We buy for public railway workshops and municipal repair yards, which are short of welders and have many small batches. We ask for designs of a mobile MIG/MAG welding cell: a collaborative six-axis arm on a cart that also carries its welding equipment.

1. Quantity: 400 cells a year under a four-year framework. Price aim: 45,000 euros each, without wire and gas.
2. Arm: 5 kg at the tool face, torch included. Reach at least 800 mm from the base axis to the tool face, tool pointing outward. Each joint turns 175° each way, at 150°/s in the three main joints and 180°/s in the wrist.
3. The arm returns to a point within 0.1 mm.
4. Welding: 350 A at 60% duty, water-cooled torch.
5. Torches and wire are tendered separately, so the tool face is ISO 9409-1-50-4-M6, the torch connector is Euro, and wire comes on 15 kg EN ISO 544 S300 spools.
6. Supply: 400 V three-phase, 32 A, and 230 V, 16 A.
7. People work beside the arm without a fence. There is a two-channel emergency stop, and the arm must not fall when power fails.
8. For large work the arm is lifted off the cart and set on flat steel up to 3 m away, without drilling.
9. The cart passes a 900 mm door opening and fits a goods lift 1,750 mm deep. It weighs at most 260 kg without wire, and people push it over level concrete.
10. At work it stands firm where the floor falls by up to 15 mm under it.
11. It is used indoors, among spatter and grinding dust. The arm is sealed to IP54.
12. Our own fitters must be able to exchange a single joint with hand tools.

---

**What the brief asks of the shoulder**

The worst posture is the arm level and straight, with the torch bracket pointing outward. The tool axis is then 408 + 383 + 128 = 919 mm from the shoulder.

- Links and modules, estimated: 8.2 kg m × 9.81 = 80 N m.
- Torch, bracket and the rest of the 5 kg, centred about 0.98 m out: 48 N m.
- Hose and clamps, estimated: 9 N m.

That makes about 137 N m. Repeating within 0.1 mm leaves no room for backlash, and a power failure needs a brake in every joint.

**Main choices**

| Question | Taken | Why the other loses |
|---|---|---|
| Gearing | Strain wave | A planetary gear with 3 arcmin of play moves the tool face by 0.8 mm at 900 mm |
| Drive sizes | Two: J1–J3 and J4–J6 | Large modules in the wrist weigh 2.9 kg more each: 3 × 2.9 × 0.8 × 9.81 = 68 N m more at the shoulder. Six sizes would cost more to buy and stock |
| Wire drive | On the cart's end | Its 3.5 kg on the elbow adds 14 N m, for 151 N m against 140 rated |
| Holding the base | Three switchable magnets | Ballast against a 370 N m stop needs 370 / (9.81 × 0.143) = 264 kg |

**One cart for everything**

The cooler and welder are stacked at the left of the shelf, with the control box at the right. Welder handles and top lip are about 30 mm apart, with the table at 996 mm. The arm stands at the right end and the feeder hangs outside it on two rails.

Trays are 2 mm sheet with 40 mm lips. Posts are 48 × 48 × 3 angles, welded to the shelf and bolted to the top. Under all but the outermost corners of the magnets lie 3 + 2 + 10 = 15 mm of steel to carry their flux.

Workshop floors can fall by 15 mm, so two diagonal castors may carry nearly all of 250 kg with a spool. With the mass an estimated 30 mm forward of the middle, a front one then bears 250 × (262 + 30) / 524 = 139 kg, which would overload a 100 kg castor by 39%. The cart therefore rolls on low heavy-duty castors rated at 200 kg each. Their 65 mm polyamide wheels swing 10 mm clear of the raised feet.

Four levelling feet take the load at work. They stand 346 mm from the cart's middle line, so 235 kg centred 30 mm forward of it resists tipping to the front with 235 × 9.81 × (0.346 − 0.030) = 728 N m, against 137 from the arm held out sideways. A power-failure stop also pushes sideways at shoulder height, 1.2 m up, so tipping in such a stop must be tested. Stopping the upright arm's 12 kg m² with 370 N m pushes with 370 / 12 × 137 / 9.81 = 430 N, and 430 × 1.2 + 370 = 886 N m would lift two feet. To stay down they must stand 886 / (235 × 9.81) + 0.030 = 0.414 m out, so wider, fold-out feet or brakes that slip sooner must be worked out. J2's swing alone cannot tip the cart over: at 150°/s, or 2.62 rad/s, it holds 12 × 2.62² / 2 = 41 J, and tipping the cart over takes 235 × 9.81 × (√(1² + 0.316²) − 1) = 112 J even with its mass centre at table height. J3 turning the same way adds push and energy, which must be summed. The test must show how far the feet lift with all joints moving.

**Torque, joint by joint**

| Joint | Needs, N m | Rated / peak |
|---|---|---|
| J1 | No weight on a level cart; bringing the arm's 12 kg m² to 150°/s in 0.3 s takes 105, before the rotor's own inertia | 140 / 200 |
| J2 | 137 at rest; the 63 left to the peak bring it to 150°/s in 0.5 s, rotor not counted | 140 / 200 |
| J3 | About half of J2 | 140 / 200 |
| J4 | About 17 | 24 / 34 |
| J5, J6 | Under 10 | 24 / 34 |

The large motor gives 1.9 × 120 × 0.7 = 160 N m, so the size 25 reducer sets the limit. The wrist motor gives 0.42 × 100 × 0.7 = 29 N m, and its size 17 reducer is rated at 24. All motors turn 3,000 rpm at full joint speed. A crossed roller bearing at each output takes the tilting load.

**Stopping without breaking the gears**

When power fails, a sprung pin drops into the path of a star on the rotor. A rigid catch would stop the rotor at once and load the teeth with its whole momentum, so the star slips between bronze washers, in the large joints at 1.8 to 2.9 N m. Holding J2 takes 137 / 120 = 1.14.

The upper slip limit is 2.9 × 120 = 348 N m at the output. With reducer drag I allow 370. The reducer's maker must confirm that its teeth bear this.

- Reducer to housing: sixteen M4 at 5 kN, 16 × 5 × 0.15 × 37.5 = 450 N m by friction.
- Reducer to output flange: eight M6 at 15 kN, 8 × 15 × 0.15 × 15 = 270 N m. That covers the 200 N m peak; two hardened dowels take the rest of a stop.
- Output flange to the next housing: ten M4 at about 4 kN, 10 × 4 × 0.15 × 49 = 294 N m by friction, or 270 at the elbow, again above the peak. In a harder stop the screws bear on their slots' ends one way and on two M3 locating screws the other way, which is to be tested.
- Forearm tube, the weaker one, 65 mm outside and bored to 60 at its ends: 370 N m / 7,390 mm³ = 50 MPa, or 150 at its pin holes, against 276 at yield.
- Magnets: tilting over two of them, the third pulls at 345 mm, so 370 N m needs 1.1 kN of its nominal 4.4 kN; the stop's sideways push, 430 N at 0.21 m, makes it 1.3 kN.

**Joints that a fitter can take apart**

Hexagon screws stand in one housing and pass through keyholes in the next flange. A spanner reaches them through a gap of 7 mm, or 4 mm at the wrist. Two locating screws stop the coupling from twisting back, and a slit ring and rubber band cover the gap. Bolting from inside would mean opening the drive.

To exchange a joint, the fitter opens the caps and unplugs the wires, takes the plugs off those in the joint's tube, rolls the bands aside, takes off the slit rings, removes the locating screws, slackens the screw rings and twists each coupling by 9°. A gauge pin finds the new joint's zero.

**Keeping welding current out of the arm**

The live wire drive stands on an 8 mm phenolic plate over a window in its earthed wall. Two phenolic half shells, 2.5 mm thick, separate the torch from its bracket, and a ceramic pin clocks it. On the work, the magnets join the earthed arm to the welding circuit; how to keep stray current out of its earth wire must be worked out. At 60% duty, 350 A heats a cable like 350 × √0.6 = 271 A, which sizes the welding leads.

**Wires and hoses**

A 48 V pair and a CAN pair run through a tube fixed to each joint's output, clear of the spinning rotor. J6 has a thinner bundle, because it twists over a short length. The torch hose slides through a guide on the upper arm and is gripped on the forearm; its bow in front of the shoulder gives J1 and J2 their slack.

**Materials and processes at 400 cells a year**

| Pieces | Material | Process and what it asks |
|---|---|---|
| Trays, posts, rails, hangers | Steel S235 | Laser and brake; bend radius of one thickness |
| Joint housings, forearm bend | Aluminium A356 | Sand cast; seats, faces and threads machined |
| Caps | PC-ABS | Moulded; even 2.5 mm wall, 1° draft |
| Output flanges | Aluminium 7075-T6 | Turned and milled; bare M6 heads press with 15 kN / 35 mm² = 430 MPa, and it yields at about 500 |
| Link tubes and ends | Aluminium 6061-T6 | Drawn or turned, bonded and pinned |
| Rotor shafts | 42CrMo4 | Turned; journals ground |
| Slide rings, seal bands | Acetal, NBR | Turned and slit; moulded |
| Torch bracket, hose clamps | Aluminium 6061-T6 | Milled |

The welder, cooler, wire drive, torch, control box, pendant, magnets, motors, reducers and bearings are bought.

**Order of assembly**

1. Weld and coat the shelf frame and the top, then bolt them together.
2. Mesh each reducer on its motor on the bench, slide the cartridge into the warmed housing, then fit bearing, flange and board.
3. Load the units, hang the feeder and set down the magnetic base.
4. Couple the arm from the foot outward, plugging in wires at each joint.
5. Fit caps, torch and hose; set the zeros and test the stops.

**Check against the brief**

| Need | Verdict |
|---|---|
| 1 Quantity and price | Processes suit 400 a year. Price not costed; two shared drive sets, cast housings, sheet steel and bought welding units serve it, but it must be added up from quotes |
| 2 Payload | To be tested: 137 of 140 N m by estimate. Another 0.4 kg at the wrist would use up this margin, and the longer hose bow takes some of it, so the arm must be weighed with that hose, and lightened if it needs over 140 |
| 2 Reach | Met: 408 + 383 + 111 = 902 mm, for 800 |
| 2 Travel | Each joint by itself has it. Missed as usable travel: fully folded, J3 would bring the wrist into the base module, and the torch hose allows J1 about a quarter turn each way and also limits the wrist. The hose path must be worked out anew, with a longer bow. May J3 stop where the arm meets itself? |
| 2 Speed | To be tested under load; gearing and motor speed allow it |
| 3 Repeatability | To be tested |
| 4 Welding | 350 A source and 500 A torch; duty to be tested |
| 5 Interfaces | Met: four M6 on a 50 mm circle, Euro socket, 50 mm hub for the spool's 52 mm bore |
| 6 Supply | Met: 25 of 32 A and 10 of 16 A |
| 7 People nearby | Missed for work without a fence: two-channel stop and six brakes are fitted, but collisions are sensed from motor current only. Near people, a safety-rated monitor must hold the arm to a speed and a pushing force, which slows its idle moves. How it senses both safely must be worked out, and contact forces must be tested to set its limits. Arc screens and fume extraction are not in the model yet and must be added |
| 8 Arm on the work | Missed for welding at 3 m: the arm cable has 4.2 m free, but the hose pack is 2.4 m. A longer pack is needed. Arm and base weigh about 24 + 13 = 37 kg and have no lifting eyes, so they need a sling. Eyes must be added, placed so that the folded arm hangs upright |
| 9 Door and lift | Met: about 800 of 900 mm wide over the arm cable, 1,550 of 1,750 mm long with a spool |
| 9 Mass | To be weighed: about 235 kg by estimate, added up from the pieces, before the longer hose pack, lifting eyes, any wider feet, arc screens and fume extraction. The force to push it must be measured |
| 10 Floor | Met for the slope: the feet have 24 mm of lift. Missed in a power-failure stop: two feet lift, so they must stand wider or the brakes slip sooner. J2's 41 J alone cannot tip the cart over; all joints together are to be summed and tested |
| 11 IP54 | To be tested, as is spatter on the bands, caps and hose |
| 12 Joint exchange | Met in layout: spanners reach every coupling from outside; to be tried by fitters, with the tube's plugs |

One more weak spot remains: the magnets' pull through paint and layered sheet must be measured.

The model that follows still has the 2.4 m hose pack on its short path, and no lifting eyes, stop that keeps all feet down, monitor of speed and force, arc screens, fume extraction or guard against stray welding current. We will not release it for building until all of these are settled.

design.py (build123d, millimetres) builds the pieces and their assembly, and ends with product, the parts list, where each made piece names the folder of its shop programs. Its other words: bodies: what moves as one, the first standing still; joins: how the copies of a body hold; joints: a tree, each at 0 in the pose drawn; couples: gears, screws, belts and cables; cables: drawn only; order: each copy with the way it comes from, and how far; show: about six seconds of the product at work; yearly: how many are made in a year; spec: the ratings, loads, sizes and flows of such a product; drives: what moves each axis; tools: tool points with their payload; harnesses: wires and cables with their ends, holds and runs, cut to length; tolerances: datums, sizes and fits that matter, by piece. Part 1 of 5:

FILE: design.py
"""Collaborative MIG/MAG welding cart: a six-axis 5 kg arm on a magnetic base, on a steel trolley with welder, cooler, feeder and controls."""

import functools
import math
from collections import defaultdict
from types import SimpleNamespace as Sizes

from build123d import *


# ---------------------------------------------------------------- sizes: the arm
UPPER_ARM, FOREARM = 408, 383  # between axes
WRIST_OFFSET = 121.5  # J5 beside J1
ARM_X = 381  # J1 from the middle of the cart
POSE = (2, 21, 104, -58, -90, 0)  # J1 to J6, from the arm standing straight up
TRAVEL = 175  # each way

COUPLING_SCREWS, TWIST = 10, 9  # keyhole coupling under each seal band
SPIGOT = 2
SLIT = 2  # of a slide ring
GASKET = Sizes(t=3, fitted=2.1, w=4, inset=0.5)  # foam, between housing and cap
BAND_T, SLIDE_RING_T, SLIDE_PLAY = 1.6, 1.4, 0.1
BAND_STRETCH = 1.8  # a seal band's bore is moulded so much under its slide ring
WALL, WAIST, BLEND = 4.5, 1.5, 6  # housings: rear wall, taper of the neck, blend into the barrel
CAP_WALL, CAP_DRAFT, CAP_FLOOR, CAP_BOSS_D = 2.5, 1, 2.5, 10.5
SLIP, PILOT, BOND = 0.01, 0.04, 0.04  # play a side in a bearing's seat, on a spigot and in a bonded seat
TIGHT = 0.01  # on the diameter, at a pressed bearing ring or hub
TUBE_PLAY = 0.01  # on the diameter: the wire tube slides through its bearing and into its encoder ring
CUP_HOLE = Sizes(over=0.1, band=0.04, zone=0.09)  # a flexspline's dowel holes: over the dowel's nominal size, their band above that, and their position
DOWEL_ZONE = 0.02  # position of an output flange's dowel holes and of its pilot in the flexspline
NECK_FLOOR = 2.5  # wall between a neck's recess and the board's room
POST_ANGLES = (0, 120, 240)  # standoffs of board, cable support and cap
LEAD_ANGLE, LEAD_HOLE, BRAKE_ANGLE, SHIELD_ANGLE = 60, 8, 180, 30
BOARD_POST, SHORT_POST, BOARD_T, SUPPORT_T = 15, 10, 1.6, 1.5
STAR_T, STAR_ARMS, BRAKE_PIN_D, BRAKE_STROKE = 2, 6, 4, 3
SOLENOID = Sizes(length=14, width=12, height=10, sunk=2.5, ear=9.5, ear_t=1.5, ear_x=3)  # it lies in a slot of the bearing shield, which takes the pin's side load
FRICTION_T = 0.8  # the bronze washers between which a brake star slips
ENCODER = Sizes(chip=0.9, air=0.4, t=2, hub=4.2, wall=5, angle=100, flat=0.4)  # nonius rings of 32 and 31 pole pairs, over and under the board
TUBE_BALL_W, TUBE_SEAL_W = 4, 3  # bearing and lip seal between rotor and wire tube
INDEX = Sizes(d=2, angle=23, inset=0.75, depth=4)  # a gauge pin through the flange's notch into the housing finds a joint's zero
SPRING_GAP = 0.7  # room of the rotor's wave spring
SPRING_BITE = 0.3
RETAINER = Sizes(lap=1.5, nip=0.1, screws=3)  # it laps the front bearing's outer ring, which stands proud of the can's floor by the nip
SHOULDER, COLLAR_T = 1.2, 1  # of the rotor shaft, at its bearings' inner rings and under its magnets
RUN_OUT = Sizes(w=1, depth=0.2, angle=30)  # for the grinding wheel, at the rotor shaft's two bearing shoulders

# The two drive sets. z runs from the coupling face of the output flange toward the cap
BIG = Sizes(
    name="Large", m=4, lock_m=3, count=8, plate=5, front=12, pilot_r=36, centre=85, length=156, slant=18, seam=27, cap_edge=8, badge_d=0,
    ring_bore=40, ring_d=95, ring_w=15, ring_z=13, race_d=64, inner_pcd=52, outer_pcd=83, ring_screws=16,  # of the outer bearing ring, and as many of the circular spline between them
    size=25, cup_z=29, cup_d=62, cup_boss=6, cup_bore=20, cup_pcd=30, cup_m=6, recess=42, spline_z=51, spline_d=85, spline_w=10, spline_pcd=75,
    dowel=Sizes(d=4, length=12, sunk=8, pcd=34),
    can_d=97, can_end=103, post_r=39, shield_r=45.5, shield_end=108, lead_r=36.5,
    stator_d=85, stack=18, stack_z=77.5, winding=5.5, gap_d=63, rotor_bore=51, windows=8,
    ball="6805", journal=25, seat=24, ball_d=37, ball_w=7, ball_z=(64, 98.5), shaft_bore=18, flats=22,
    tube_d=15, tube_bore=12, tube_ball_d=21, seal_d=21, star_r=22, magnet_d=34.5, chip_r=13.5, board_r=43,
    retainer=Sizes(t=2, r=26.5, screw_r=22.5), small_m=2.5, spline_sink=6.5,
    clutch=Sizes(d=34, t=0.7, cone=1.1, squeeze=0.8),  # 670 N, and 600 on a stack 0.3 thin: oiled, the star slips at 1.8 to 2.9 N m, and J2's full load asks 1.15
    clip=Sizes(t=1.2, groove=22.9, slot=1.3, lug=4.4, back=3, hole=2, wide=4, gap=4.5),  # DIN 471
    screws=Sizes(coupling=12, lock=12, inner=16, outer=20, cup=30, spline=30, small=8),
    ratio=120, motor_nm=1.9, amps=13.7, rated=140, peak=200, speed=150,  # the motor gives 160 through the reducer's 70%; rated is the reducer's limit for average torque
    grams=Sizes(inner=230, outer=390, spline=175, cup=85, cam=158, stack=227, windings=169, rotor=156))
SMALL = Sizes(
    name="Wrist", m=3, lock_m=2.5, count=6, plate=5, front=9, pilot_r=26, centre=72, length=130, slant=25, seam=27, cap_edge=7, badge_d=44,
    ring_bore=28, ring_d=70, ring_w=12, ring_z=10, race_d=44, inner_pcd=36, outer_pcd=60, ring_screws=12,
    size=17, cup_z=23, cup_d=42, cup_boss=5, cup_bore=13, cup_pcd=20, cup_m=4, recess=28, spline_z=43, spline_d=60, spline_w=6.5, spline_pcd=54,
    dowel=Sizes(d=3, length=8, sunk=5, pcd=21.5),
    can_d=63, can_end=82, post_r=28, shield_r=28, shield_end=86, lead_r=20.5,
    stator_d=50, stack=14, stack_z=62, winding=4, gap_d=35, rotor_bore=26, windows=0,
    ball="6803", journal=17, seat=16, ball_d=26, ball_w=5, ball_z=(52, 78.5), shaft_bore=11.5, flats=14.5,
    tube_d=10, tube_bore=7.5, tube_ball_d=15, seal_d=14, star_r=16, magnet_d=30, chip_r=11.25, board_r=33,
    retainer=Sizes(t=1.5, r=18.3, screw_r=16), small_m=2, spline_sink=4,
    clutch=Sizes(d=24, t=0.45, cone=0.7, squeeze=0.5),  # 205 N, and 145 on a stack 0.3 thin: oiled, the star slips at 0.3 to 0.63 N m, and J4's full load asks 0.17
    clip=Sizes(t=1, groove=15.2, slot=1.1, lug=3.7, back=2.2, hole=1.7, wide=3.4, gap=3.3),  # DIN 471
    screws=Sizes(coupling=10, lock=10, inner=12, outer=16, cup=25, spline=25, small=6),
    ratio=100, motor_nm=0.42, amps=3.6, rated=24, peak=34, speed=180,
    grams=Sizes(inner=85, outer=195, spline=62, cup=42, cam=55, stack=66, windings=47, rotor=46))
BUS_D = 4.4  # the 48 V pair and the CAN pair together
TOOL_BUS_D = 2  # the same through J6, where the 48 V pair is thinner

# The three outsides: barrel radius, axis to neck face, radius of the coupling's screw ring
LARGE = Sizes(name="Large", drive=BIG, r=58, neck=70, bolt_r=49)
ELBOW = Sizes(name="Elbow", drive=BIG, r=54, neck=62, bolt_r=45)
WRIST = Sizes(name="Wrist", drive=SMALL, r=43, neck=56, bolt_r=35)

UPPER_TUBE_D, FORE_TUBE_D, TUBE_WALL = 80, 65, 3
TUBE_LAP, LAP_WALL, TUBE_BOND = 32, 2.5, 0.05  # a tube's bored end, and the epoxy's gap in it
KEY_PIN = Sizes(d=4, length=8)  # clocks each link end in its tube
SHOULDER_END = Sizes(shell=LARGE, tube_d=UPPER_TUBE_D, flare=18, bore=64)
UPPER_END = Sizes(shell=ELBOW, tube_d=UPPER_TUBE_D, flare=13, bore=64)
FORE_END = Sizes(shell=ELBOW, tube_d=FORE_TUBE_D, flare=18, bore=50)
WRIST_END = Sizes(shell=WRIST, tube_d=FORE_TUBE_D, flare=8, bore=45)
BEND_R, BEND_WALL, BEND_FLANGE = 58, 6, 13  # the forearm's cast bend
BEND_RISE = LARGE.neck + SMALL.centre + WRIST.neck - WRIST_OFFSET

FOOT = Sizes(r=72, flange=14, top_r=57, height=58, cone_end=50, bolt_r=62, scallop_r=32, scallop_at=53.5, socket_z=24, socket_x=57, socket_m=16)
TOOL = Sizes(r=42, length=33, room=21, pocket_r=16, board_r=25, screw_r=21, socket_z=12, socket_x=41)
TOOL_PAD = Sizes(d=6, h=1.5, margin=0.8, blend=3.5)  # the tool board stands on one at each screw, with its tracks and vias clear of the metal
FACE = Sizes(pilot_d=63, pilot=6, recess_d=31.5, recess=6, pcd=50, dowel=6)  # ISO 9409-1-50-4-M6

# ---------------------------------------------------------------- sizes: torch and hose
BRACKET = Sizes(t=18, reach=258, bar=36, disc_r=43, jaw=42, jaw_w=60, cap=30, gap=1, screw_y=23, hole_x=202)
SHELL = Sizes(d=35, flange_d=41, flange=2, gap=0.5)  # two phenolic half shells insulate the torch from bracket and arm
TORCH_PIN = Sizes(length=12, sunk=7)  # of ceramic: it clocks the torch in its bracket, through a shell
TORCH = Sizes(top=-130, top_d=41, belly=-43, belly_d=52, waist_d=40, seat_d=30, seat_from=-20, body_d=27, nut=25, nut_d=46, collar=7, tail=-78,
              neck_d=20, neck_from=26, vertex=157, bend=23, bend_r=60, neck_end=36, sleeve_from=16, sleeve_d=26,
              nozzle_from=44, nozzle_d=22, tip=100, sleeve_end=55)
CORE = Sizes(sleeve_d=18, d=16, bore=6.8, water_d=3, water_r=5.7, diffuser_d=12)  # the live conductor in the torch's neck, and its insulation
HOSE_D, LINER_D = 35, 4
CLAMP = Sizes(w=18, wall=8, ear=18, lug=16, strap_ear=8, gap=0.5, rod=10)
HOLDER = Sizes(w=26, r=28, stem=26, ear_t=10, screw_x=23.5, nut=5)
HOSE_GRIP, HOSE_GUIDE = Sizes(bore=HOSE_D, gap=CLAMP.gap, flare=0), Sizes(bore=HOSE_D + 3, gap=0, flare=2)  # the hose slides through a guide
UPPER_CLAMP = Sizes(tube_d=UPPER_TUBE_D, along=180, hose=112, stem=35, rod=30, eye=HOSE_GUIDE, cap="Hose guide cap")
FORE_CLAMP = Sizes(tube_d=FORE_TUBE_D, along=163, hose=168, stem=68, rod=60, eye=HOSE_GRIP, cap="Hose cap")

# ---------------------------------------------------------------- sizes: magnetic base
MAGNET_ANGLES = (180, 300, 60)
MAGNET = Sizes(root=165, nose=240, w=66, h=58, cap=10, lug=30, lever_x=198, lever_z=89, lever=(-18, 94), lever_d=16, lever_angle=85, screws=(178, 220), screw_z=20)
BASE = Sizes(z=37, t=15, bore=100, skirt_t=3, skirt_z=4, cheek_end=230)
ADAPTER = Sizes(r=108, t=15, bolt_r=92)

# ---------------------------------------------------------------- sizes: cart
CART_L, CART_D, SHELF_Z, TABLE_Z, POST_TOP = 1100, 750, 100, 996, 998
POST_W, POST_T, POST_BOLT = 48, 3, (26, 31)  # bolt: from the corner, from the end
TRAY_T, TRAY_LIP, TRAY_RELIEF, TABLE_T, TABLE_SEAM = 2, 40, 6, 3, 2
TRAY_L, TRAY_D, TRAY_Z, FLOOR_Z = CART_L - 2 * POST_T, CART_D - 2 * POST_T, TABLE_Z - TABLE_T, SHELF_Z + TRAY_T
PAD = Sizes(length=400, width=420, t=10, x=340)  # carries the magnets' flux
BEAM = Sizes(w=40, h=20, wall=2, length=1070, top_y=230, shelf_y=130)
CORNER = Sizes(length=110, width=146, t=8, x=485, y=294)
CASTOR = Sizes(x=474, y=262, wheel_d=65, wheel_w=32, trail=24, plate=(86, 76), holes=(66, 56), t=3)  # its wheel swings 10 clear of a raised foot
LEVELLER = Sizes(x=514, y=346, d=50, length=124, nut=36)
HANDLE = Sizes(d=28, wall=2, y=250, out=53, rise=34, z=969, t=20, end_r=19, foot=32)
GUSSET = Sizes(length=90, h=36, t=4)  # behind each handle bracket
RAIL = Sizes(h=75, w=30, t=3, z=(483, 848), hanger=620, hanger_t=4, hook=26, bolt_y=250, bolt_z=-6)
RISER = Sizes(w=40, h=90, span=196, foot=30, t=3, x=(66, 364), screw_y=60)
SLING = Sizes(w=196, t=4, x=255, y=-158, lean=25, length=361, flange=40, ledge=48, lip=27, screw_y=70)
CHEEKS = Sizes(w=52, t=4, reach=32, up=52, play=1)  # the holder's tabs at both sides of the pendant
HOOK = Sizes(x=222, y=30, w=24, t=3, foot=30, drop=55, tie=28, length=95, lip=25, coil_d=160, turns=8)  # for the pendant's cable, behind the holder

# ---------------------------------------------------------------- sizes: the units on the cart
WELDER = Sizes(x=-242, y=-345, w=320, depth=570, feet=8, knee=308, h=503, lean=35, bezel=30, handle=62, brow=12, corner=40)
COOLER = Sizes(w=312, h=253, screws=(260, 430))
STRAP = Sizes(x=120, w=30, t=3, below=20, above=30)  # ties the welder to the cooler, at the back
BOX = Sizes(x=222, y=-212, w=448, h=265, depth=196, r=36, front=10)
PENDANT = Sizes(w=326, low_w=298, h=224, step=104, t=41, left=-152)
FEEDER = Sizes(z=415, y=85, runner=25, runner_wall=2, runner_l=440, tube_d=16, tube_wall=1.5, bend_r=32, root=(15, 410), top=477, nose=218, grip=(350, 213),
               carrier_t=4, back_t=2, cap_t=1.5, hub=(230, 49), wire_u=102, rolls=(312, 385))
FEEDER_WALL = FEEDER.y - FEEDER.runner / 2
INSULATOR = Sizes(t=8, xs=(26, 156), zs=(262, 438), window=((36, 134), (292, 408)), screws=(90, 154))  # stands 11 beyond the live gear case, and keeps it 8 from the earthed wall
EURO = Sizes(x=FEEDER.wire_u - 8, z=440, m=33, pitch=2, thread=12, d=58, length=26)  # the Euro torch connector; its thread is M33 x 2
TAILS = Sizes(xs=(EURO.x - 12, EURO.x + 12), z=EURO.z + 14, stub=36, d=8, hole=16)  # the torch's coolant tails leave its plug backward, through the wall
COUPLING = Sizes(x=180, pitch=28, y=32, z=330, t=2, m=14, flats=17, above=30, below=16)  # their two DN5 quick couplings, on a bracket behind the wall
SOCKET_RIM, ARM_CABLE_D = 4, 10
EARTH = Sizes(x=230, y=-10, lug=0.8)  # the cart's earth stud, behind the control box
CLIP = Sizes(x=280, y=TRAY_D / 2 + 7, w=14, t=2, screw=16)  # holds the arm cable to the back of the top, between the control box and the coil
ARM_COIL = Sizes(x=210, turns=6, pitch=10)  # the arm cable's spare length, on a hook under the rear beam


# ---------------------------------------------------------------- features
UP = (Align.CENTER, Align.CENTER, Align.MIN)
X, Y, Z = Vector(1, 0, 0), Vector(0, 1, 0), Vector(0, 0, 1)
CUT = Mode.SUBTRACT
PITCH = {2: 0.4, 2.5: 0.45, 3: 0.5, 4: 0.7, 5: 0.8, 6: 1, 8: 1.25, 10: 1.5, 12: 1.75, 16: 2}
CLEAR = {2: 2.4, 2.5: 2.9, 3: 3.4, 4: 4.5, 5: 5.5, 6: 6.6, 8: 9}
HEAD = {2: 3.8, 2.5: 4.5, 3: 5.5, 4: 7, 5: 8.5, 6: 10, 8: 13, 10: 16, 12: 18}
SINK = {2: 4.2, 2.5: 5, 3: 6, 4: 7.5, 5: 9.5, 6: 11, 8: 14}
NUT_H = {6: 5.2, 8: 6.8}
KEY = {2: 1.5, 2.5: 2, 3: 2.5, 4: 3, 5: 4, 6: 5, 8: 6}
CAPTIVE_WASHER = {3: (6, 0.5), 4: (8, 0.8)}  # diameter and thickness, ISO 10673 type S


def tan(angle):
    return math.tan(math.radians(angle))


def polar(r, angle, z=0):
    return Vector(r * math.cos(math.radians(angle)), r * math.sin(math.radians(angle)), z)


def circle_of(r, count, z=0, start=0):
    return [polar(r, start + 360 * k / count, z) for k in range(count)]


def grid_of(dx, dy, centre=(0, 0, 0)):
    return [Vector(centre) + Vector(i * dx / 2, j * dy / 2) for i in (-1, 1) for j in (-1, 1)]


def outline(points, plane=Plane.XY):
    """A sketch through (x, y) or (x, y, corner radius)."""
    with BuildSketch(plane) as sketch:
        Polygon(*[p[:2] for p in points], align=None)
        for x, y, r in (p for p in points if len(p) > 2):
            fillet(sketch.vertices().sort_by_distance((x, y, 0))[0], r)
    return sketch.sketch


def chamfered(profile):
    """The corners of a turned profile of (r, z) or (r, z, chamfer)."""
    corners = []
    for before, p, after in zip(profile[-1:] + profile[:-1], profile, profile[1:] + profile[:1]):
        at = Vector(*p[:2])
        ends = [at + (Vector(*q[:2]) - at).normalized() * p[2] for q in (before, after)] if len(p) > 2 else [at]
        corners += [(e.X, e.Y) for e in ends]
    return corners


def spin(profile, mode=Mode.ADD):
    revolve(outline(chamfered(profile), Plane.XZ), Axis.Z, mode=mode)


def ring(bore, d, z0, z1, *edge):
    return [(bore / 2, z0, *edge), (d / 2, z0, *edge), (d / 2, z1, *edge), (bore / 2, z1, *edge)]


def pins(points, way, d, length, mode=Mode.ADD):
    with Locations(*[Plane(p, z_dir=way).location for p in points]):
        Cylinder(d / 2, length, align=UP, mode=mode)


def block(xs, ys, zs, mode=Mode.ADD):
    with Locations((xs[0], ys[0], zs[0])):
        Box(xs[1] - xs[0], ys[1] - ys[0], zs[1] - zs[0], align=Align.MIN, mode=mode)


def rounded(xs, ys, r):
    return [(xs[0], ys[0], r), (xs[1], ys[0], r), (xs[1], ys[1], r), (xs[0], ys[1], r)]


def lid_seam(points, z, size=1):
    """A groove round a prism of that outline, where its lid begins."""
    with BuildSketch(Plane.XY.offset(z)) as rim:
        add(outline(points))
        offset(amount=-size, mode=CUT)
    return rim.sketch


def holes(at, way, d, depth, tap=False, blind=False, sink=None, ream=False, pitch=None):
    """Like holes: their mouths, the way into the metal, and a counterbore (d, depth)."""
    return Sizes(at=[Vector(p) for p in at], way=Vector(way), d=d, depth=depth, tap=tap, blind=blind, sink=sink, ream=ream, pitch=pitch or (PITCH[d] if tap else 0))


def hole_form(h):
    """One hole along z: counterbore, bore, and the core hole that runs on under a blind thread."""
    steps = [h.sink] * bool(h.sink) + [(h.d, h.depth)] + [(h.d - h.pitch, h.depth + 3 * h.pitch)] * (h.tap and h.blind)
    corners = [(d / 2, 0, z) for (d, end), (_, start) in zip(steps, [(0, 0)] + steps) for z in (start, end)]
    return Solid.revolve(Face(Wire.make_polygon([(0, 0, 0), *corners, (0, 0, steps[-1][1])])), 360, Axis.Z)


def drill(*groups):
    if groups:
        add([Plane(p, z_dir=h.way).location * form for h in groups for form in [hole_form(h)] for p in h.at], mode=CUT)


def turned(profile, *groups):
    with BuildPart() as piece:
        spin(profile)
        drill(*groups)
    return piece.part


def plate(points, t, *groups):
    with BuildPart() as piece:
        extrude(outline(points), t, dir=Z)
        drill(*groups)
    return piece.part


def strip(path, t, width, *groups, corner=0):
    """Bent sheet: its middle line in XZ, its width along Y. The inside radius is one thickness; corner is the radius at its ends."""
    return Sizes(path=[Vector(*p) for p in path], t=t, width=width, holes=groups, corner=corner)


def strip_section(s):
    ways = [(b - a).normalized() for a, b in zip(s.path, s.path[1:])]
    sides = {1: [], -1: []}
    for p, a, b in zip(s.path, ways[:1] + ways, ways + ways[-1:]):
        for side, points in sides.items():
            corner, turn = p + Z.cross(a + b) * (side * s.t / 2 / (1 + a.dot(b))), a.cross(b).Z * side
            points.append((corner.X, corner.Y, s.t if turn > 0 else 2 * s.t) if abs(turn) > 1e-6 else (corner.X, corner.Y))
    return outline(sides[-1] + sides[1][::-1], Plane.XZ)


def folded(s):
    with BuildPart() as piece:
        extrude(strip_section(s), s.width / 2, both=True)
        if s.corner:
            fillet([piece.edges().sort_by_distance((p.X, y, p.Y))[0] for p in (s.path[0], s.path[-1]) for y in (-s.width / 2, s.width / 2)], s.corner)
        drill(*s.holes)
    return piece.part


def box_tube(w, h, wall, length):
    with BuildPart() as tube:
        with BuildSketch():
            RectangleRounded(w, h, wall)
            Rectangle(w - 2 * wall, h - 2 * wall, mode=CUT)
        extrude(amount=length)
    return tube.part


# ---------------------------------------------------------------- joint modules: made pieces
def coupling_threads(s, face):
    """The screw ring in a face that looks along its plane's z."""
    d = s.drive
    return holes([face.from_local_coords(p) for p in circle_of(s.bolt_r, COUPLING_SCREWS)], -face.z_dir, d.m, d.screws.coupling - d.plate + 1.5, tap=True, blind=True)


def keyholes(s):
    """Ten slots that end on their screws, each with an eye for the hexagon head and its captive washer."""
    with BuildSketch() as sketch:
        for k in range(COUPLING_SCREWS):
            angle = 360 * k / COUPLING_SCREWS
            SlotArc(Edge.make_three_point_arc(*[polar(s.bolt_r, angle + TWIST * f) for f in (0, 0.5, 1)]), CLEAR[s.drive.m])
        with PolarLocations(s.bolt_r, COUPLING_SCREWS, TWIST):
            Circle(HEAD[s.drive.m] / 2 + 0.8)
    return sketch.sketch


def lock_threads(s):
    """Two locating screws cross their slots right behind the coupling screws, so the coupling can't twist back."""
    d = s.drive
    return [holes([(side * flange_r(s), side * ((d.m + d.lock_m) / 2 + 0.1), d.plate / 2)], X * -side, d.lock_m, d.screws.lock + 1.5, tap=True, blind=True) for side in (1, -1)]


def neck_plane(s):
    return Plane((s.neck, 0, s.drive.centre), x_dir=Y, z_dir=X)


def neck_depth(s):
    return s.neck - s.r + WALL - NECK_FLOOR


def seam_plane(d):
    return Plane((0, 0, d.length - d.seam), x_dir=(1, 0, tan(d.slant)), z_dir=(-tan(d.slant), 0, 1))


def spline_end(d):
    return d.spline_z + d.spline_w


def spline_seat(d):
    """Where the heads of the circular spline's screws bear."""
    return spline_end(d) + d.m + 3 - d.screws.spline


def housing_bore(s):
    d = s.drive
    web, can, step = d.race_d / 2 + 0.5, d.can_d / 2, spline_end(d) - 1
    return [(0, d.front), (d.ring_d / 2 + 0.5, d.front), (d.ring_d / 2, d.front + 0.5), (d.ring_d / 2, d.ring_z + d.ring_w), (web, d.ring_z + d.ring_w, 0.5),
            (web, d.spline_z), (d.spline_d / 2, d.spline_z), (d.spline_d / 2, step, 0.5), (can, step), (can, step + 12), (can + 0.5, step + 13),
            (can + 0.5, d.can_end - 4, 0.3), (s.r - WALL, d.can_end - 4), (s.r - WALL, d.length), (0, d.length)]


def index_at(s, z=0):
    return polar(flange_r(s) - INDEX.inset, INDEX.angle, z)


def housing_holes(s):
    d = s.drive
    seat = d.ring_z + d.ring_w
    return Sizes(bearing=holes(circle_of(d.outer_pcd / 2, d.ring_screws, seat, 180 / d.ring_screws), Z, d.m, d.screws.outer - d.ring_w + d.m + 1.5, tap=True, blind=True),
                 spline=holes(circle_of(d.spline_pcd / 2, d.ring_screws, seat), Z, CLEAR[d.m], d.spline_z - seat, sink=(SINK[d.m], spline_seat(d) - seat)),
                 index=holes([index_at(s, d.front)], Z, INDEX.d, INDEX.depth, blind=True, ream=True), neck=coupling_threads(s, neck_plane(s)))


def wire_window(s):
    """The slot in the neck's floor, through which the wires reach the board"""
    return rounded((-9, 9), (-8, s.drive.pilot_r - 1), 8)


def housing_skin(s, stock=0):
    """Barrel and neck, blended; stock lengthens them at the three machined faces."""
    d = s.drive
    with BuildPart() as skin:
        with Locations(Location((0, 0, d.front - stock), (0, 0, 180))):
            Cylinder(s.r, d.length, align=UP)
        with Locations(Plane((0, 0, d.centre), x_dir=-Z, z_dir=X)):
            Cone(s.r - WAIST, s.r + WAIST * stock / s.neck, s.neck + stock, align=UP)
        fillet([e for e in skin.edges() if e.geom_type not in (GeomType.CIRCLE, GeomType.LINE)], BLEND)
        split(bisect_by=seam_plane(d).offset(stock), keep=Keep.BOTTOM)
    return skin.part


def housing(s):
    d, face = s.drive, neck_plane(s)
    skin = housing_skin(s)
    with BuildPart() as piece:
        add(skin)
        spin(housing_bore(s), CUT)
        pins([face.origin], -X, 2 * d.pilot_r, neck_depth(s), CUT)
        chamfer(piece.faces().filter_by(Axis.X).sort_by(Axis.X)[-1].inner_wires()[0].edges(), 0.4)
        extrude(outline(wire_window(s), face), s.neck - d.can_d / 2 + 2, dir=-X, mode=CUT)
        drill(*vars(housing_holes(s)).values())
    return piece.part


def board_z(d):
    return d.shield_end + BOARD_POST


def support_z(d):
    return board_z(d) + BOARD_T + SHORT_POST


def cap_seat(d):
    return support_z(d) + SUPPORT_T + SHORT_POST


def cap_form(s, wall=0):
    """The cap's drafted outside, or with its wall the room in it, running on past the seam."""
    d = s.drive
    low, top = d.length - d.seam - s.r * tan(d.slant) - 2, d.length - wall
    radius = lambda z: s.r - wall - (z - d.length + d.seam) * tan(CAP_DRAFT)
    with BuildPart() as form:
        revolve(outline([(0, low), (radius(low), low), (radius(top), top, d.cap_edge - wall), (0, top)], Plane.XZ), Axis.Z)
    return form.part


def cap(s):
    d, outside, room = s.drive, cap_form(s), cap_form(s, CAP_WALL)
    seat = cap_seat(d)
    boss, well = d.length - 1 - seat, d.length - seat - CAP_FLOOR
    with BuildPart() as piece:
        add(outside)
        add(room, mode=CUT)
        split(bisect_by=seam_plane(d).offset(GASKET.fitted), keep=Keep.TOP)
        with Locations(*[polar(d.post_r, a, seat) for a in POST_ANGLES]):
            Cone(CAP_BOSS_D / 2, CAP_BOSS_D / 2 + boss * tan(CAP_DRAFT), boss, align=UP)
            Cylinder(CLEAR[3] / 2, CAP_FLOOR, align=UP, mode=CUT)
            with Locations((0, 0, CAP_FLOOR)):
                Cone(SINK[3] / 2, SINK[3] / 2 + well * tan(CAP_DRAFT), well, align=UP, mode=CUT)
        fillet([e for e in piece.edges().filter_by(GeomType.CIRCLE) if e.radius < CAP_BOSS_D and abs(e.arc_center.Z - d.length + CAP_WALL) < 0.01], 0.8)
        for z, mode in ((d.length - CAP_WALL, Mode.ADD), (d.length, CUT)) * bool(d.badge_d):  # the sunk face of a wrist's cap, at an even wall
            r = d.badge_d / 2 - (d.length - z) / 2
            spin([(0, z - 0.5), (r, z - 0.5), (r + 0.5, z), (0, z)], mode)
    return piece.part


def cap_gasket(s):
    """At its free thickness; the cap, down on its standoffs, squeezes it by 30%."""
    with BuildPart() as piece:
        with BuildSketch():
            for r, mode in ((s.r - GASKET.inset, Mode.ADD), (s.r - GASKET.inset - GASKET.w, CUT)):
                Ellipse(r / math.cos(math.radians(s.drive.slant)), r, mode=mode)
        extrude(amount=GASKET.t)
    return piece.part


def flange_r(s):
    return s.r - BAND_T - SLIDE_RING_T


def coupling_rim(s):
    """Spigot and keyhole plate, as part of a turned profile."""
    d = s.drive
    return [(d.pilot_r - PILOT, -SPIGOT, 0.5), (d.pilot_r - PILOT, 0), (flange_r(s), 0, 0.4), (flange_r(s), d.plate)]


def cup_seat(d):
    """Where the heads of the flexspline's screws bear."""
    return d.cup_z + d.cup_boss - d.screws.cup


def flange_profile(s):
    d = s.drive
    boss, hub, nose, seat = d.race_d / 2 - 1, d.ring_bore / 2 - SLIP, d.cup_bore / 2 - SLIP, d.tube_d / 2 + 2 * SLIP
    return [(d.tube_bore / 2, cup_seat(d), 2), (d.recess / 2, cup_seat(d)), (d.recess / 2, -SPIGOT, 0.3), *coupling_rim(s), (boss, d.plate), (boss, d.ring_z), (hub, d.ring_z),
            (hub, d.cup_z, 0.5), (nose, d.cup_z), (nose, d.cup_z + 3, 0.3), (seat, d.cup_z + 3, 0.3), (seat, d.ring_z), (d.tube_bore / 2, d.ring_z)]


def flange_holes(d):
    inner_seat = d.ring_z + 2 * d.m - d.screws.inner
    return Sizes(inner=holes(circle_of(d.inner_pcd / 2, d.count, -SPIGOT), Z, CLEAR[d.m], d.ring_z + SPIGOT, sink=(SINK[d.m], inner_seat + SPIGOT)),
                 cup=holes(circle_of(d.cup_pcd / 2, d.count, cup_seat(d), 180 / d.count), Z, CLEAR[d.cup_m], d.cup_z - cup_seat(d)))


def dowel_seats(d):
    """Two hardened dowels between the flexspline's screws take what friction leaves of a brake stop's torque"""
    return holes(circle_of(d.dowel.pcd / 2, 2, d.cup_z), -Z, d.dowel.d, d.dowel.sunk, blind=True, ream=True)


def index_notch(s):
    with BuildSketch() as notch:
        SlotCenterPoint(index_at(s) + polar(INDEX.d, INDEX.angle), index_at(s), INDEX.d)
    return notch.sketch


def output_flange(s):
    with BuildPart() as piece:
        spin(flange_profile(s))
        extrude(keyholes(s), s.drive.plate, dir=Z, mode=CUT)
        extrude(index_notch(s), s.drive.plate, dir=Z, mode=CUT)
        drill(*vars(flange_holes(s.drive)).values(), dowel_seats(s.drive), *lock_threads(s))
    return piece.part


def slide_ring_profile(s):
    inside, outside, top = flange_r(s) + SLIDE_PLAY, s.r - BAND_T, s.drive.front - 0.3
    return [(inside, 0), (outside, 0), (outside, top, 0.3), (inside, top, 0.3)]


def slide_ring(s):
    """Slit, so that it springs off the spanner gap."""
    with BuildPart() as piece:
        spin(slide_ring_profile(s))
        block((-SLIT / 2, SLIT / 2), (0, s.r), (0, s.drive.front), CUT)
    return piece.part


def band_profile(s):
    return ring(2 * (s.r - BAND_T) - BAND_STRETCH, 2 * s.r, 0, s.drive.front)


def encoder_z(d):
    return board_z(d) + BOARD_T + ENCODER.chip + ENCODER.air


def tube_end(d):
    return encoder_z(d) + ENCODER.t + ENCODER.hub


def tube_ground_d(d):
    return d.tube_d - TUBE_PLAY


def wire_tube_profile(d, stock=0):
    bore, r = d.tube_bore / 2, tube_ground_d(d) / 2 + stock
    return [(bore, d.ring_z, 0.3), (r, d.ring_z, 0.3 + stock), (r, tube_end(d), 0.3 + stock), (bore, tube_end(d), 0.3)]


def wire_tube(d):
    """Ground for its seal and bearing. The flat clocks the output encoder's ring."""
    with BuildPart() as piece:
        spin(wire_tube_profile(d))
        block((d.tube_d / 2 - ENCODER.flat, d.tube_d), (-d.tube_d, d.tube_d), (tube_end(d) - ENCODER.hub, tube_end(d)), CUT)
    return piece.part


def retainer_z(d):
    return d.ball_z[0] + d.ball_w


def retainer_threads(d):
    return holes(circle_of(d.retainer.screw_r, RETAINER.screws), Z, d.small_m, d.retainer.t, tap=True)


def bearing_retainer(d):
    """Clamps the front bearing on the can's lip, so that it takes the wave generator's thrust both ways"""
    return turned(ring(d.ball_d - 2 * RETAINER.lap, 2 * d.retainer.r, 0, d.retainer.t), retainer_threads(d))


def can_profile(d):
    face, lip, floor, stator = spline_end(d), d.ball_d / 2 - RETAINER.lap, retainer_z(d) - RETAINER.nip, d.stator_d / 2
    return [(lip, face + 1), (d.cup_d / 2 + 1, face + 1), (d.cup_d / 2 + 1, face), (d.can_d / 2 - SLIP, face, 0.5), (d.can_d / 2 - SLIP, d.can_end, 0.3),
            (stator, d.can_end, 0.3), (stator, d.stack_z), (stator - 1, d.stack_z), (stator - 1, floor), ((d.ball_d - TIGHT) / 2, floor, 0.3), ((d.ball_d - TIGHT) / 2, d.ball_z[0]), (lip, d.ball_z[0])]


def own_screws(d):
    """Whether the bearing shield has screws of its own; if not, the board's standoffs hold it."""
    return d.shield_r != d.post_r


def shield_screws(d, z):
    return [polar(d.shield_r, a + SHIELD_ANGLE * own_screws(d), z) for a in POST_ANGLES]


def cartridge_screws(d, z):
    """Two small screws keep the meshed reducer on its motor until the housing's ring of screws is in"""
    return circle_of(d.spline_pcd / 2, 2, z, 180 / d.ring_screws)


def can_holes(d):
    face, floor, in_wall = spline_end(d), retainer_z(d) - RETAINER.nip, d.spline_pcd > d.stator_d
    relief, heads = face + 1, retainer_z(d) + d.retainer.t - d.screws.small
    return Sizes(spline=holes(circle_of(d.spline_pcd / 2, d.ring_screws, face), Z, d.m, d.m + 4.5 if in_wall else floor - face, tap=True, blind=in_wall),
                 cartridge=holes(cartridge_screws(d, face), Z, d.small_m, d.screws.small + d.spline_sink - d.spline_w + 1, tap=True, blind=True),
                 retainer=holes(circle_of(d.retainer.screw_r, RETAINER.screws, relief), Z, CLEAR[d.small_m], floor - relief, sink=(SINK[d.small_m], heads - relief)),
                 shield=holes(shield_screws(d, d.can_end), -Z, 3, 8, tap=True, blind=True))


def shield_profile(d):
    lip, boss, spring, spigot = d.ball_d / 2 - 2.5, d.ball_d / 2 + 3, d.ball_z[1] + d.ball_w + SPRING_GAP, d.stator_d / 2 - 2 * SLIP
    return [(d.ball_d / 2, d.ball_z[1], 0.3), (boss, d.ball_z[1], 0.3), (boss, d.can_end - 1.5), (spigot, d.can_end - 1.5, 0.3), (spigot, d.can_end),
            (d.can_d / 2 - 0.2, d.can_end), (d.can_d / 2 - 0.2, d.shield_end, 0.3), (lip, d.shield_end, 0.3), (lip, spring), (d.ball_d / 2, spring)]


def solenoid_place(d):
    return Rot(0, 0, BRAKE_ANGLE) * Pos(d.star_r + 1.5, 0, d.shield_end - SOLENOID.sunk)


def solenoid_slot(d):
    half = SOLENOID.width / 2 + PILOT
    return outline(rounded((-2, d.can_d / 2 - d.star_r + 1), (-half, half), 2), Plane(solenoid_place(d)))


def shield_holes(d):
    t, ears = d.shield_end - d.can_end, [(solenoid_place(d) * Pos(SOLENOID.ear_x, y, SOLENOID.sunk)).position for y in (-SOLENOID.ear, SOLENOID.ear)]
    return [holes(shield_screws(d, d.shield_end), -Z, CLEAR[3], t), holes([polar(d.lead_r, LEAD_ANGLE, d.shield_end)], -Z, LEAD_HOLE, t + 1.5), holes(ears, -Z, 2.5, t + 1.5, tap=True),
            *[holes([polar(d.post_r, a, d.shield_end) for a in POST_ANGLES], -Z, 3, t + 1.5, tap=True)] * own_screws(d)]


def bearing_shield(d):
    with BuildPart() as piece:
        spin(shield_profile(d))
        extrude(solenoid_slot(d), SOLENOID.sunk, dir=Z, mode=CUT)
        drill(*shield_holes(d))
    return piece.part


def clutch_z(d):
    """Where each piece of the brake's slip clutch stands on the rotor shaft."""
    star = d.shield_end - SOLENOID.sunk + (SOLENOID.height - STAR_T) / 2
    spring = star + STAR_T + FRICTION_T
    return Sizes(washers=(star - FRICTION_T, star + STAR_T), star=star, clip=spring + d.clutch.t + d.clutch.cone - d.clutch.squeeze)


def clip_groove(d):
    """Radius, from and to."""
    top = clutch_z(d).clip + d.clip.t
    return d.clip.groove / 2, top - d.clip.slot, top


def motor_ring_end(d):
    return board_z(d) - ENCODER.chip - ENCODER.air


def shaft_end(d):
    return motor_ring_end(d) - TUBE_BALL_W


def cam_span(d):
    return d.spline_z + 1, spline_end(d)


def shaft_flats(d):
    """From and to along the shaft: they drive the wave generator and the friction washers."""
    start, end = cam_span(d)
    return (start, end + 0.5), (clutch_z(d).washers[0], shaft_end(d))


def collar_z(d):
    return d.stack_z - 2 - COLLAR_T


def shaft_fits(d):
    """The ground seats and journals, from the wave generator to the encoder's hub: radius, from and to."""
    (start, _), (star, end) = shaft_flats(d)
    journal, seat, rise = (d.journal + TIGHT) / 2, d.seat / 2 + TIGHT, d.ball_z[0] + 0.3
    return (seat, start, rise), (journal, rise, retainer_z(d)), (journal, d.ball_z[1], star), (seat, star, end)


def run_out(d, z, side, stock=0):
    """From a journal down into its groove and up the shoulder at z; side is the way from shoulder to journal."""
    root, flat = (d.journal + TIGHT) / 2 - RUN_OUT.depth, RUN_OUT.w - RUN_OUT.depth / tan(RUN_OUT.angle)
    return [(root + RUN_OUT.depth + stock, z + side * (RUN_OUT.w + stock / tan(RUN_OUT.angle))), (root, z + side * flat), (root, z), (d.journal / 2 + SHOULDER, z)]


def shaft_profile(d, stock=0):
    (seat, start, rise), (_, _, front), (journal, rear, star), (_, _, end) = [(r + stock, z0, z1) for r, z0, z1 in shaft_fits(d)]
    shoulder, rotor, collar = d.journal / 2 + SHOULDER, d.rotor_bore / 2 - BOND, collar_z(d)
    return [(d.shaft_bore / 2, start), (seat, start, 0.3 + stock), (seat, rise), (journal, rise, 0.2 + stock / 2), *run_out(d, front, -1, stock), (shoulder, collar),
            (rotor + 1.5, collar), (rotor + 1.5, collar + COLLAR_T), (rotor, collar + COLLAR_T), (rotor, rear - 1.5, 0.5), (shoulder, rear - 1.5),
            *run_out(d, rear, 1, stock)[::-1], (journal, star, 0.2 + stock / 2), (seat, star), (seat, end, 0.3 + stock), (d.shaft_bore / 2, end)]


def shaft_windows(d):
    """They lighten the collar under a large rotor."""
    top = d.ball_z[1] - 1.5
    return [holes(circle_of((d.rotor_bore + d.journal + 2) / 4, d.windows, top), -Z, 8.5, top - collar_z(d))] * bool(d.windows)


def rotor_shaft(d):
    r, z0, z1 = clip_groove(d)
    with BuildPart() as piece:
        spin(shaft_profile(d))
        spin(ring(2 * r, d.journal, z0, z1), CUT)
        for span in shaft_flats(d):
            block((-d.journal, d.journal), (d.flats / 2, d.journal), span, CUT)
            block((-d.journal, d.journal), (-d.journal, -d.flats / 2), span, CUT)
        drill(*shaft_windows(d))
    return piece.part


def flatted_bore(d, z, play):
    with BuildSketch(Plane.XY.offset(z)) as bore:
        Circle(d.seat / 2 + play)
        Rectangle(d.journal, d.flats + 2 * play, mode=Mode.INTERSECT)
    return bore.sketch


def brake_star(d):
    with BuildPart() as piece:
        with BuildSketch() as star:
            Circle(d.star_r - BRAKE_STROKE - 1)
            with PolarLocations(d.star_r / 2, STAR_ARMS, 180 / STAR_ARMS):
                RectangleRounded(d.star_r - 0.4, 4.5, 1)
            fillet([v for v in star.vertices() if Vector(v).length < d.star_r - BRAKE_STROKE], 1)
        extrude(amount=STAR_T)
        pins([(0, 0, 0)], Z, d.seat + 0.25, STAR_T, CUT)
    return piece.part


def friction_washer(d):
    with BuildPart() as piece:
        Cylinder(d.clutch.d / 2, FRICTION_T, align=UP)
        extrude(flatted_bore(d, 0, 0.1), FRICTION_T, mode=CUT)
    return piece.part


def cable_support(d):
    with BuildPart() as piece:
        with BuildSketch() as spider:
            Circle(8)
            for a in POST_ANGLES:
                SlotCenterPoint(polar(d.post_r / 2, a), polar(d.post_r, a), 8)
            fillet([v for v in spider.vertices() if Vector(v).length < 9], 2)
        extrude(amount=SUPPORT_T)
        drill(holes([polar(d.post_r, a) for a in POST_ANGLES], Z, CLEAR[3], SUPPORT_T), holes([(0, 0, 0)], Z, 8, SUPPORT_T))
        block((-9, 0), (-2.25, 2.25), (0, SUPPORT_T), CUT)  # lets the wires out when the board is changed
    return piece.part


def drive_board(d):
    with BuildPart() as piece:
        Cylinder(d.board_r, BOARD_T, align=UP)
        drill(holes([(0, 0, 0)], Z, d.tube_d + 1.5, BOARD_T), holes([polar(d.post_r, a) for a in POST_ANGLES], Z, 3.2, BOARD_T))
    return piece.part


# ---------------------------------------------------------------- joint modules: bought pieces
def inner_ring_threads(d):
    return holes(circle_of(d.inner_pcd / 2, d.count, d.ring_z), Z, d.m, d.ring_w, tap=True)


def inner_ring(d):
    return turned(ring(d.ring_bore, d.race_d - 0.2, d.ring_z, d.ring_z + d.ring_w, 0.5), inner_ring_threads(d))


def outer_ring_holes(d):
    return holes(circle_of(d.outer_pcd / 2, d.ring_screws, d.ring_z, 180 / d.ring_screws), Z, CLEAR[d.m], d.ring_w, sink=(SINK[d.m], d.m + 0.4))


def outer_ring(d):
    return turned(ring(d.race_d + 0.2, d.ring_d - 2 * SLIP, d.ring_z, d.ring_z + d.ring_w, 0.5), outer_ring_holes(d))


def cup_threads(d):
    return holes(circle_of(d.cup_pcd / 2, d.count, d.cup_z, 180 / d.count), Z, d.cup_m, d.cup_boss, tap=True)


def cup_dowel_holes(d):
    """The pilot alone centres the flexspline, so any one goes on any flange; the dowels bear once it slips under its screws."""
    return holes(dowel_seats(d).at, Z, d.dowel.d + CUP_HOLE.over, d.dowel.length - d.dowel.sunk + 0.5, blind=True, ream=True)


def flexspline(d):
    boss, r, z = d.ring_bore / 2, d.cup_d / 2, d.cup_z
    return turned([(d.cup_bore / 2, z, 0.4), (boss, z), (boss, z + 2), (r, z + 2, 1), (r, spline_end(d)), (r - 0.6, spline_end(d)), (r - 0.6, z + 2.6, 0.7),
                   (boss, z + 2.6), (boss, z + d.cup_boss), (d.cup_bore / 2, z + d.cup_boss)], cup_threads(d), cup_dowel_holes(d))


def flexspline_dowel(d):
    return round_pin(d.dowel.d + TIGHT, 0, d.dowel.length)  # ISO 8734, m6 in the flange's H7; the two blind holes shut it in


def cartridge_holes(d):
    return holes(cartridge_screws(d, d.spline_z), Z, CLEAR[d.small_m], d.spline_w, sink=(SINK[d.small_m], d.spline_sink))


def circular_spline(d):
    return turned(ring(d.cup_d + 0.4, d.spline_d - 2 * SLIP, d.spline_z, spline_end(d), 0.4), holes(circle_of(d.spline_pcd / 2, d.ring_screws, d.spline_z), Z, CLEAR[d.m], d.spline_w), cartridge_holes(d))


def seal_z(d):
    return cam_span(d)[0] - TUBE_SEAL_W


def wave_generator(d):
    z0, z1 = cam_span(d)
    with BuildPart() as piece:
        pins([(0, 0, z0)], Z, d.cup_d - 1.6, z1 - z0)
        for z in (z0, z1 - 1):  # between the rings of its flexible bearing
            spin(ring(0.8 * d.cup_d, 0.9 * d.cup_d, z, z + 1), CUT)
        extrude(flatted_bore(d, z0, 0), z1 - z0, mode=CUT)
        spin([(d.seal_d / 2, seal_z(d) - 0.5, 0.4), (d.seat / 2 + 2.5, seal_z(d) - 0.5, 0.4), (d.seat / 2 + 2.5, z0), (d.seal_d / 2, z0)])  # the hub carries the lip seal
        spin(ring(d.seat + 0.2, d.journal + 2 * SHOULDER, z1, d.ball_z[0]))  # its collar holds the front bearing's inner ring on the shaft's shoulder
    return piece.part


def tube_seal(d):
    """Its lip looks toward the reducer's grease."""
    lip, r = d.tube_d / 2 - 0.1, d.seal_d / 2 + 0.04
    return turned([(lip, 0.5), (lip + 0.6, 0.1), (lip + 1.1, TUBE_SEAL_W - 0.9), (r - 0.7, TUBE_SEAL_W - 0.9), (r - 0.7, 0), (r, 0), (r, TUBE_SEAL_W, 0.3), (lip + 0.6, TUBE_SEAL_W)])


def stator_stack(d):
    with BuildPart() as piece:
        spin(ring(d.gap_d, d.stator_d - 2 * BOND, d.stack_z, d.stack_z + d.stack, 0.3))
        with Locations((0, 0, d.stack_z)), PolarLocations(d.gap_d / 2, 18, 10):
            Box(12, 2.4, d.stack, align=UP, mode=CUT)
    return piece.part


def stator_windings(d):
    with BuildPart() as piece:
        for z in (d.stack_z - d.winding, d.stack_z + d.stack):
            spin(ring(d.gap_d + 2.6, d.stator_d - 3.6, z, z + d.winding, 1))
        with Locations((0, 0, d.stack_z)), PolarLocations(d.gap_d / 2 + 3.5, 18, 10):
            Box(2, 2, d.stack, align=UP)
    return piece.part

def magnet_rotor(d):
    with BuildPart() as piece:
        spin(ring(d.rotor_bore, d.gap_d - 1.2, d.stack_z - 2, d.stack_z + d.stack + 2, 0.4))
        with Locations((0, 0, d.stack_z - 2)), PolarLocations(d.gap_d / 2, 20, 9):
            Box(5, 0.5, d.stack + 4, align=UP, mode=CUT)
    return piece.part


def ball_row(bore, d, w, gap=0):
    """Where a ball bearing's rings part: the row of balls stands as a ridge in the outer one."""
    land, crest = (bore / 2 + share * (d - bore) + gap for share in (0.16, 0.09))
    return [(land, 0), (land, w / 4), (crest, w * 0.4), (crest, w * 0.6), (land, w * 3 / 4), (land, w)]


def ball_inner(bore, d, w):
    return turned([(bore / 2, 0, 0.3), *ball_row(bore, d, w), (bore / 2, w, 0.3)])


def ball_outer(bore, d, w):
    return turned([(d / 2, 0, 0.3), (d / 2, w, 0.3), *ball_row(bore, d, w, 0.1)[::-1]])


def wave_spring(d):
    return turned(ring(d.ball_d - 5, d.ball_d - 1, 0, SPRING_GAP))


def clutch_spring(d):
    """It hangs from the circlip, squeezed to the level top of its curve, where the stack's scatter hardly changes its force."""
    c, inner = d.clutch, d.seat / 2 + 0.2
    cone = c.cone - c.squeeze + SPRING_BITE
    return turned([(inner, -c.t), (c.d / 2, -c.t - cone), (c.d / 2, -cone), (inner, 0)])


def circlip(d):
    c, inner, below = d.clip, d.clip.groove / 2, (Align.CENTER, Align.MAX)
    across = (c.gap + c.wide) / 2
    with BuildPart() as piece:
        with BuildSketch() as flat:
            with Locations((0, 0.2 * c.back)):
                Circle(inner + 0.8 * c.back)
            with Locations((-across, -0.6 * inner), (across, -0.6 * inner)):
                Rectangle(c.wide, inner + c.lug, align=below)  # the lugs
            Circle(inner + c.lug, mode=Mode.INTERSECT)
            Circle(inner, mode=CUT)
            Rectangle(c.gap, inner + 2 * c.lug, align=below, mode=CUT)
            fillet(flat.vertices(), 0.15 * c.back)
            with Locations(*[(x, -math.sqrt((inner + c.lug - c.hole) ** 2 - across ** 2)) for x in (-across, across)]):
                Circle(c.hole / 2, mode=CUT)
        extrude(amount=c.t)
    return piece.part


def motor_magnet(d):
    """Its hub sits on the rotor shaft's end and holds the wire tube's bearing."""
    low, step, top, hub = clip_groove(d)[2] + 0.2, shaft_end(d), motor_ring_end(d), d.seat / 2 + 3
    return turned([(d.seat / 2, low, 0.3), (hub, low), (hub, top - ENCODER.t), (d.magnet_d / 2, top - ENCODER.t), (d.magnet_d / 2, top),
                   ((d.tube_ball_d - TIGHT) / 2, top, 0.3), ((d.tube_ball_d - TIGHT) / 2, step), (d.seat / 2, step)])


def hub_thread(d):
    return holes([polar(d.tube_d / 2 + ENCODER.wall, ENCODER.angle, tube_end(d) - ENCODER.hub / 2)], -polar(1, ENCODER.angle), 2.5, ENCODER.wall + 0.5, tap=True)


def output_magnet(d):
    bore, hub, z = d.tube_d / 2, d.tube_d / 2 + ENCODER.wall, encoder_z(d)
    return turned([(bore, z, 0.3), (d.magnet_d / 2, z), (d.magnet_d / 2, z + ENCODER.t), (hub, z + ENCODER.t), (hub, tube_end(d)), (bore, tube_end(d))], hub_thread(d))


def cable_bush(bore):
    return turned([(bore / 2, -1.5, 0.5), (5.5, -1.5, 0.5), (5.5, 0), (4, 0), (4, SUPPORT_T), (5.5, SUPPORT_T), (5.5, SUPPORT_T + 1.5, 0.5), (bore / 2, SUPPORT_T + 1.5, 0.5)])


def make_cable_bush():
    return cable_bush(BUS_D)


def make_thin_cable_bush():
    return cable_bush(TOOL_BUS_D)


def make_flange_bush():
    """Squeezed into the mouth of J6's output flange, it grips the bus, so that no twist reaches the tool board's plugs."""
    bore, stem = TOOL_BUS_D / 2, SMALL.tube_bore / 2 + 0.2
    return turned([(bore, -2, 0.5), (stem + 1.8, -2, 0.5), (stem + 1.8, 0), (stem, 1.8), (stem, 6, 0.6), (bore + 1, 6), (bore, 3)])


def make_lead_bush():
    r = LEAD_HOLE / 2
    return turned([(r - 0.6, -5.5), (r + 0.04, -5.5, 0.3), (r + 0.04, 0), (r + 0.5, 0), (r + 0.5, 0.6), (r - 0.6, 0.6, 0.4)])


def make_brake_solenoid():
    s = SOLENOID
    with BuildPart() as piece:
        block((0, s.length), (-s.width / 2, s.width / 2), (0, s.height))
        block((0, 2 * s.ear_x), (-s.ear - 3, s.ear + 3), (s.sunk, s.sunk + s.ear_t))
        pins([(0, 0, s.height / 2)], X, BRAKE_PIN_D + 0.1, s.length - 1, CUT)
        pins([(4, 0, s.height / 2)], X, BRAKE_PIN_D + 2.2, BRAKE_STROKE + 2, CUT)  # the plunger's collar stops at both ends
        drill(holes([(s.ear_x, y, s.sunk) for y in (-s.ear, s.ear)], Z, CLEAR[2.5], s.ear_t))
    return piece.part


def make_brake_pin():
    with BuildPart() as piece:
        pins([(-1, 0, SOLENOID.height / 2)], X, BRAKE_PIN_D, SOLENOID.length - 0.5)
        pins([(4 + BRAKE_STROKE, 0, SOLENOID.height / 2)], X, BRAKE_PIN_D + 2, 2)
    return piece.part


# ---------------------------------------------------------------- links, foot and tool end
def end_length(e):
    return e.shell.drive.front + e.flare


def end_groove(e):
    """Radius, from and to of the spanner gap behind a link's keyhole plate."""
    return e.shell.bolt_r - 5.5, e.shell.drive.plate, e.shell.drive.front


def end_profile(e):
    s, top, plug = e.shell, end_length(e), e.tube_d / 2 - LAP_WALL - TUBE_BOND
    r, z0, z1 = end_groove(e)
    return [(e.bore / 2, -SPIGOT, 0.5), *coupling_rim(s), (r, z0), (r, z1), (s.r, z1), (s.r, z1 + 1.5), (e.tube_d / 2, top), (plug, top), (plug, top + TUBE_LAP, 1), (e.bore / 2, top + TUBE_LAP, 1)]


def key_holes(tube_d, bore, *heights):
    return holes([(0, tube_d / 2, z) for z in heights], -Y, KEY_PIN.d - TIGHT, (tube_d - bore) / 2 + 0.5, ream=True)


def end_key(e):
    return key_holes(e.tube_d, e.bore, end_length(e) + TUBE_LAP / 2)


def link_end(e):
    with BuildPart() as piece:
        spin(end_profile(e))
        extrude(keyholes(e.shell), e.shell.drive.plate, dir=Z, mode=CUT)
        drill(*lock_threads(e.shell), end_key(e))
    return piece.part


UPPER_TUBE_L = UPPER_ARM - LARGE.neck - ELBOW.neck - end_length(SHOULDER_END) - end_length(UPPER_END)
FORE_TUBE_L = FOREARM - ELBOW.neck - WRIST.neck - end_length(FORE_END) - end_length(WRIST_END)
BEND_FACES = Plane((0, 0, 0), x_dir=X, z_dir=-Z), Plane((ELBOW.neck, 0, BEND_RISE), x_dir=Y, z_dir=X)


def bend_form(r, stock=0):
    """A round of radius r along the bend's centre line; stock lengthens both ends."""
    with BuildPart() as form:
        with BuildLine(Plane.XZ) as path:
            FilletPolyline((0, -stock), (0, BEND_RISE), (ELBOW.neck + stock, BEND_RISE), radius=BEND_R)
        with BuildSketch(Plane((0, 0, -stock), x_dir=Y, z_dir=Z)):
            Circle(r)
        sweep(path=path.wire())
    return form.part


def bend_room():
    form = bend_form(ELBOW.r - BEND_WALL)
    with BuildPart() as room:
        add(form)
        block((-ELBOW.r, ELBOW.neck - BEND_FLANGE), (-ELBOW.r, ELBOW.r), (BEND_FLANGE, BEND_RISE + ELBOW.r), Mode.INTERSECT)
        fillet([e for f in room.faces().filter_by(GeomType.PLANE) for e in f.edges()], 3)
    return room.part


def make_forearm_bend():
    outside, room = bend_form(ELBOW.r), bend_room()
    with BuildPart() as piece:
        add(outside)
        add(room, mode=CUT)
        for face in BEND_FACES:
            pins([face.origin], -face.z_dir, 2 * BIG.pilot_r, BEND_FLANGE + 1, CUT)
            drill(coupling_threads(ELBOW, face))
    return piece.part


def tube_profile(d, length):
    lap, bore = d / 2 - LAP_WALL, d / 2 - TUBE_WALL
    return [(lap, 0, 0.4), (d / 2, 0), (d / 2, length), (lap, length, 0.4), (lap, length - TUBE_LAP - 1), (bore, length - TUBE_LAP - 2), (bore, TUBE_LAP + 2), (lap, TUBE_LAP + 1)]


def tube_keys(d, length):
    return key_holes(d, d - 2 * TUBE_WALL, TUBE_LAP / 2, length - TUBE_LAP / 2)


def make_upper_tube():
    return turned(tube_profile(UPPER_TUBE_D, UPPER_TUBE_L), tube_keys(UPPER_TUBE_D, UPPER_TUBE_L))


def make_forearm_tube():
    return turned(tube_profile(FORE_TUBE_D, FORE_TUBE_L), tube_keys(FORE_TUBE_D, FORE_TUBE_L))


FOOT_PROFILE = [(BIG.pilot_r, 0, 0.5), (FOOT.r, 0, 0.5), (FOOT.r, FOOT.flange), (FOOT.top_r + 6, FOOT.flange + 14), (FOOT.top_r, FOOT.cone_end),
                (FOOT.top_r, FOOT.height, 0.3), (BIG.pilot_r, FOOT.height, 0.5)]
FOOT_SCALLOPS = circle_of(FOOT.scallop_at + FOOT.scallop_r, 4, FOOT.flange, 45)
FOOT_HOLES = Sizes(ring=coupling_threads(LARGE, Plane.XY.offset(FOOT.height)), bolts=holes(circle_of(FOOT.bolt_r, 4, FOOT.flange, 45), -Z, CLEAR[8], FOOT.flange),
                   socket=holes([(0, FOOT.r, FOOT.socket_z)], -Y, FOOT.socket_m, FOOT.r - BIG.pilot_r + 2, tap=True, pitch=1.5, sink=(24, FOOT.r - FOOT.socket_x)))


def make_foot():
    with BuildPart() as piece:
        spin(FOOT_PROFILE)
        pins(FOOT_SCALLOPS, Z, 2 * FOOT.scallop_r, FOOT.height, CUT)
        drill(*vars(FOOT_HOLES).values())
    return piece.part


TOOL_FACE = TOOL.length + FACE.pilot
TOOL_PROFILE = [(0, TOOL.room + 3), (TOOL.pocket_r, TOOL.room + 3), (TOOL.pocket_r, TOOL.room), (SMALL.pilot_r, TOOL.room), (SMALL.pilot_r, 0, 0.5), (TOOL.r, 0, 0.3), (TOOL.r, TOOL.length, 1.5),
                (FACE.pilot_d / 2 - SLIP, TOOL.length), (FACE.pilot_d / 2 - SLIP, TOOL_FACE, 0.5), (FACE.recess_d / 2, TOOL_FACE, 0.5), (FACE.recess_d / 2, TOOL_FACE - FACE.recess), (0, TOOL_FACE - FACE.recess)]
TOOL_HOLES = Sizes(ring=coupling_threads(WRIST, Plane((0, 0, 0), x_dir=X, z_dir=-Z)),
                   face=holes(circle_of(FACE.pcd / 2, 4, TOOL_FACE, 45), -Z, 6, 9.5, tap=True, blind=True),
                   dowel=holes([(FACE.pcd / 2, 0, TOOL_FACE)], -Z, FACE.dowel, 7, blind=True, ream=True),
                   board=holes(circle_of(TOOL.screw_r, 2, TOOL.room), Z, 3, 4, tap=True, blind=True),
                   socket=holes([(0, TOOL.r, TOOL.socket_z)], -Y, 8, TOOL.r - SMALL.pilot_r + 1, tap=True, pitch=1, sink=(12, TOOL.r - TOOL.socket_x)))


def tool_relief():
    """The floor under the tool board, without the two pads."""
    r = TOOL.board_r + TOOL_PAD.margin
    with BuildSketch(Plane.XY.offset(TOOL.room)) as relief:
        Circle(r)
        for side in (-1, 1):
            SlotCenterPoint((side * r, 0), (side * TOOL.screw_r, 0), TOOL_PAD.d, mode=CUT)
        fillet([v for v in relief.vertices() if abs(math.hypot(v.X, v.Y) - r) < 0.01], TOOL_PAD.blend)
    return relief.sketch


def make_tool_end():
    with BuildPart() as piece:
        spin(TOOL_PROFILE)
        extrude(tool_relief(), TOOL_PAD.h, dir=Z, mode=CUT)
        drill(*vars(TOOL_HOLES).values())
    return piece.part


def make_tool_board():
    with BuildPart() as piece:
        Cylinder(TOOL.board_r, BOARD_T, align=UP)
        drill(holes(circle_of(TOOL.screw_r, 2), Z, 3.2, BOARD_T))
    return piece.part


def make_arm_socket():
    return turned([(0, -18), (FOOT.socket_m / 2, -18), (FOOT.socket_m / 2, 0), (11, 0), (11, 4), (8.5, 4), (8.5, 16), (0, 16)])  # M17
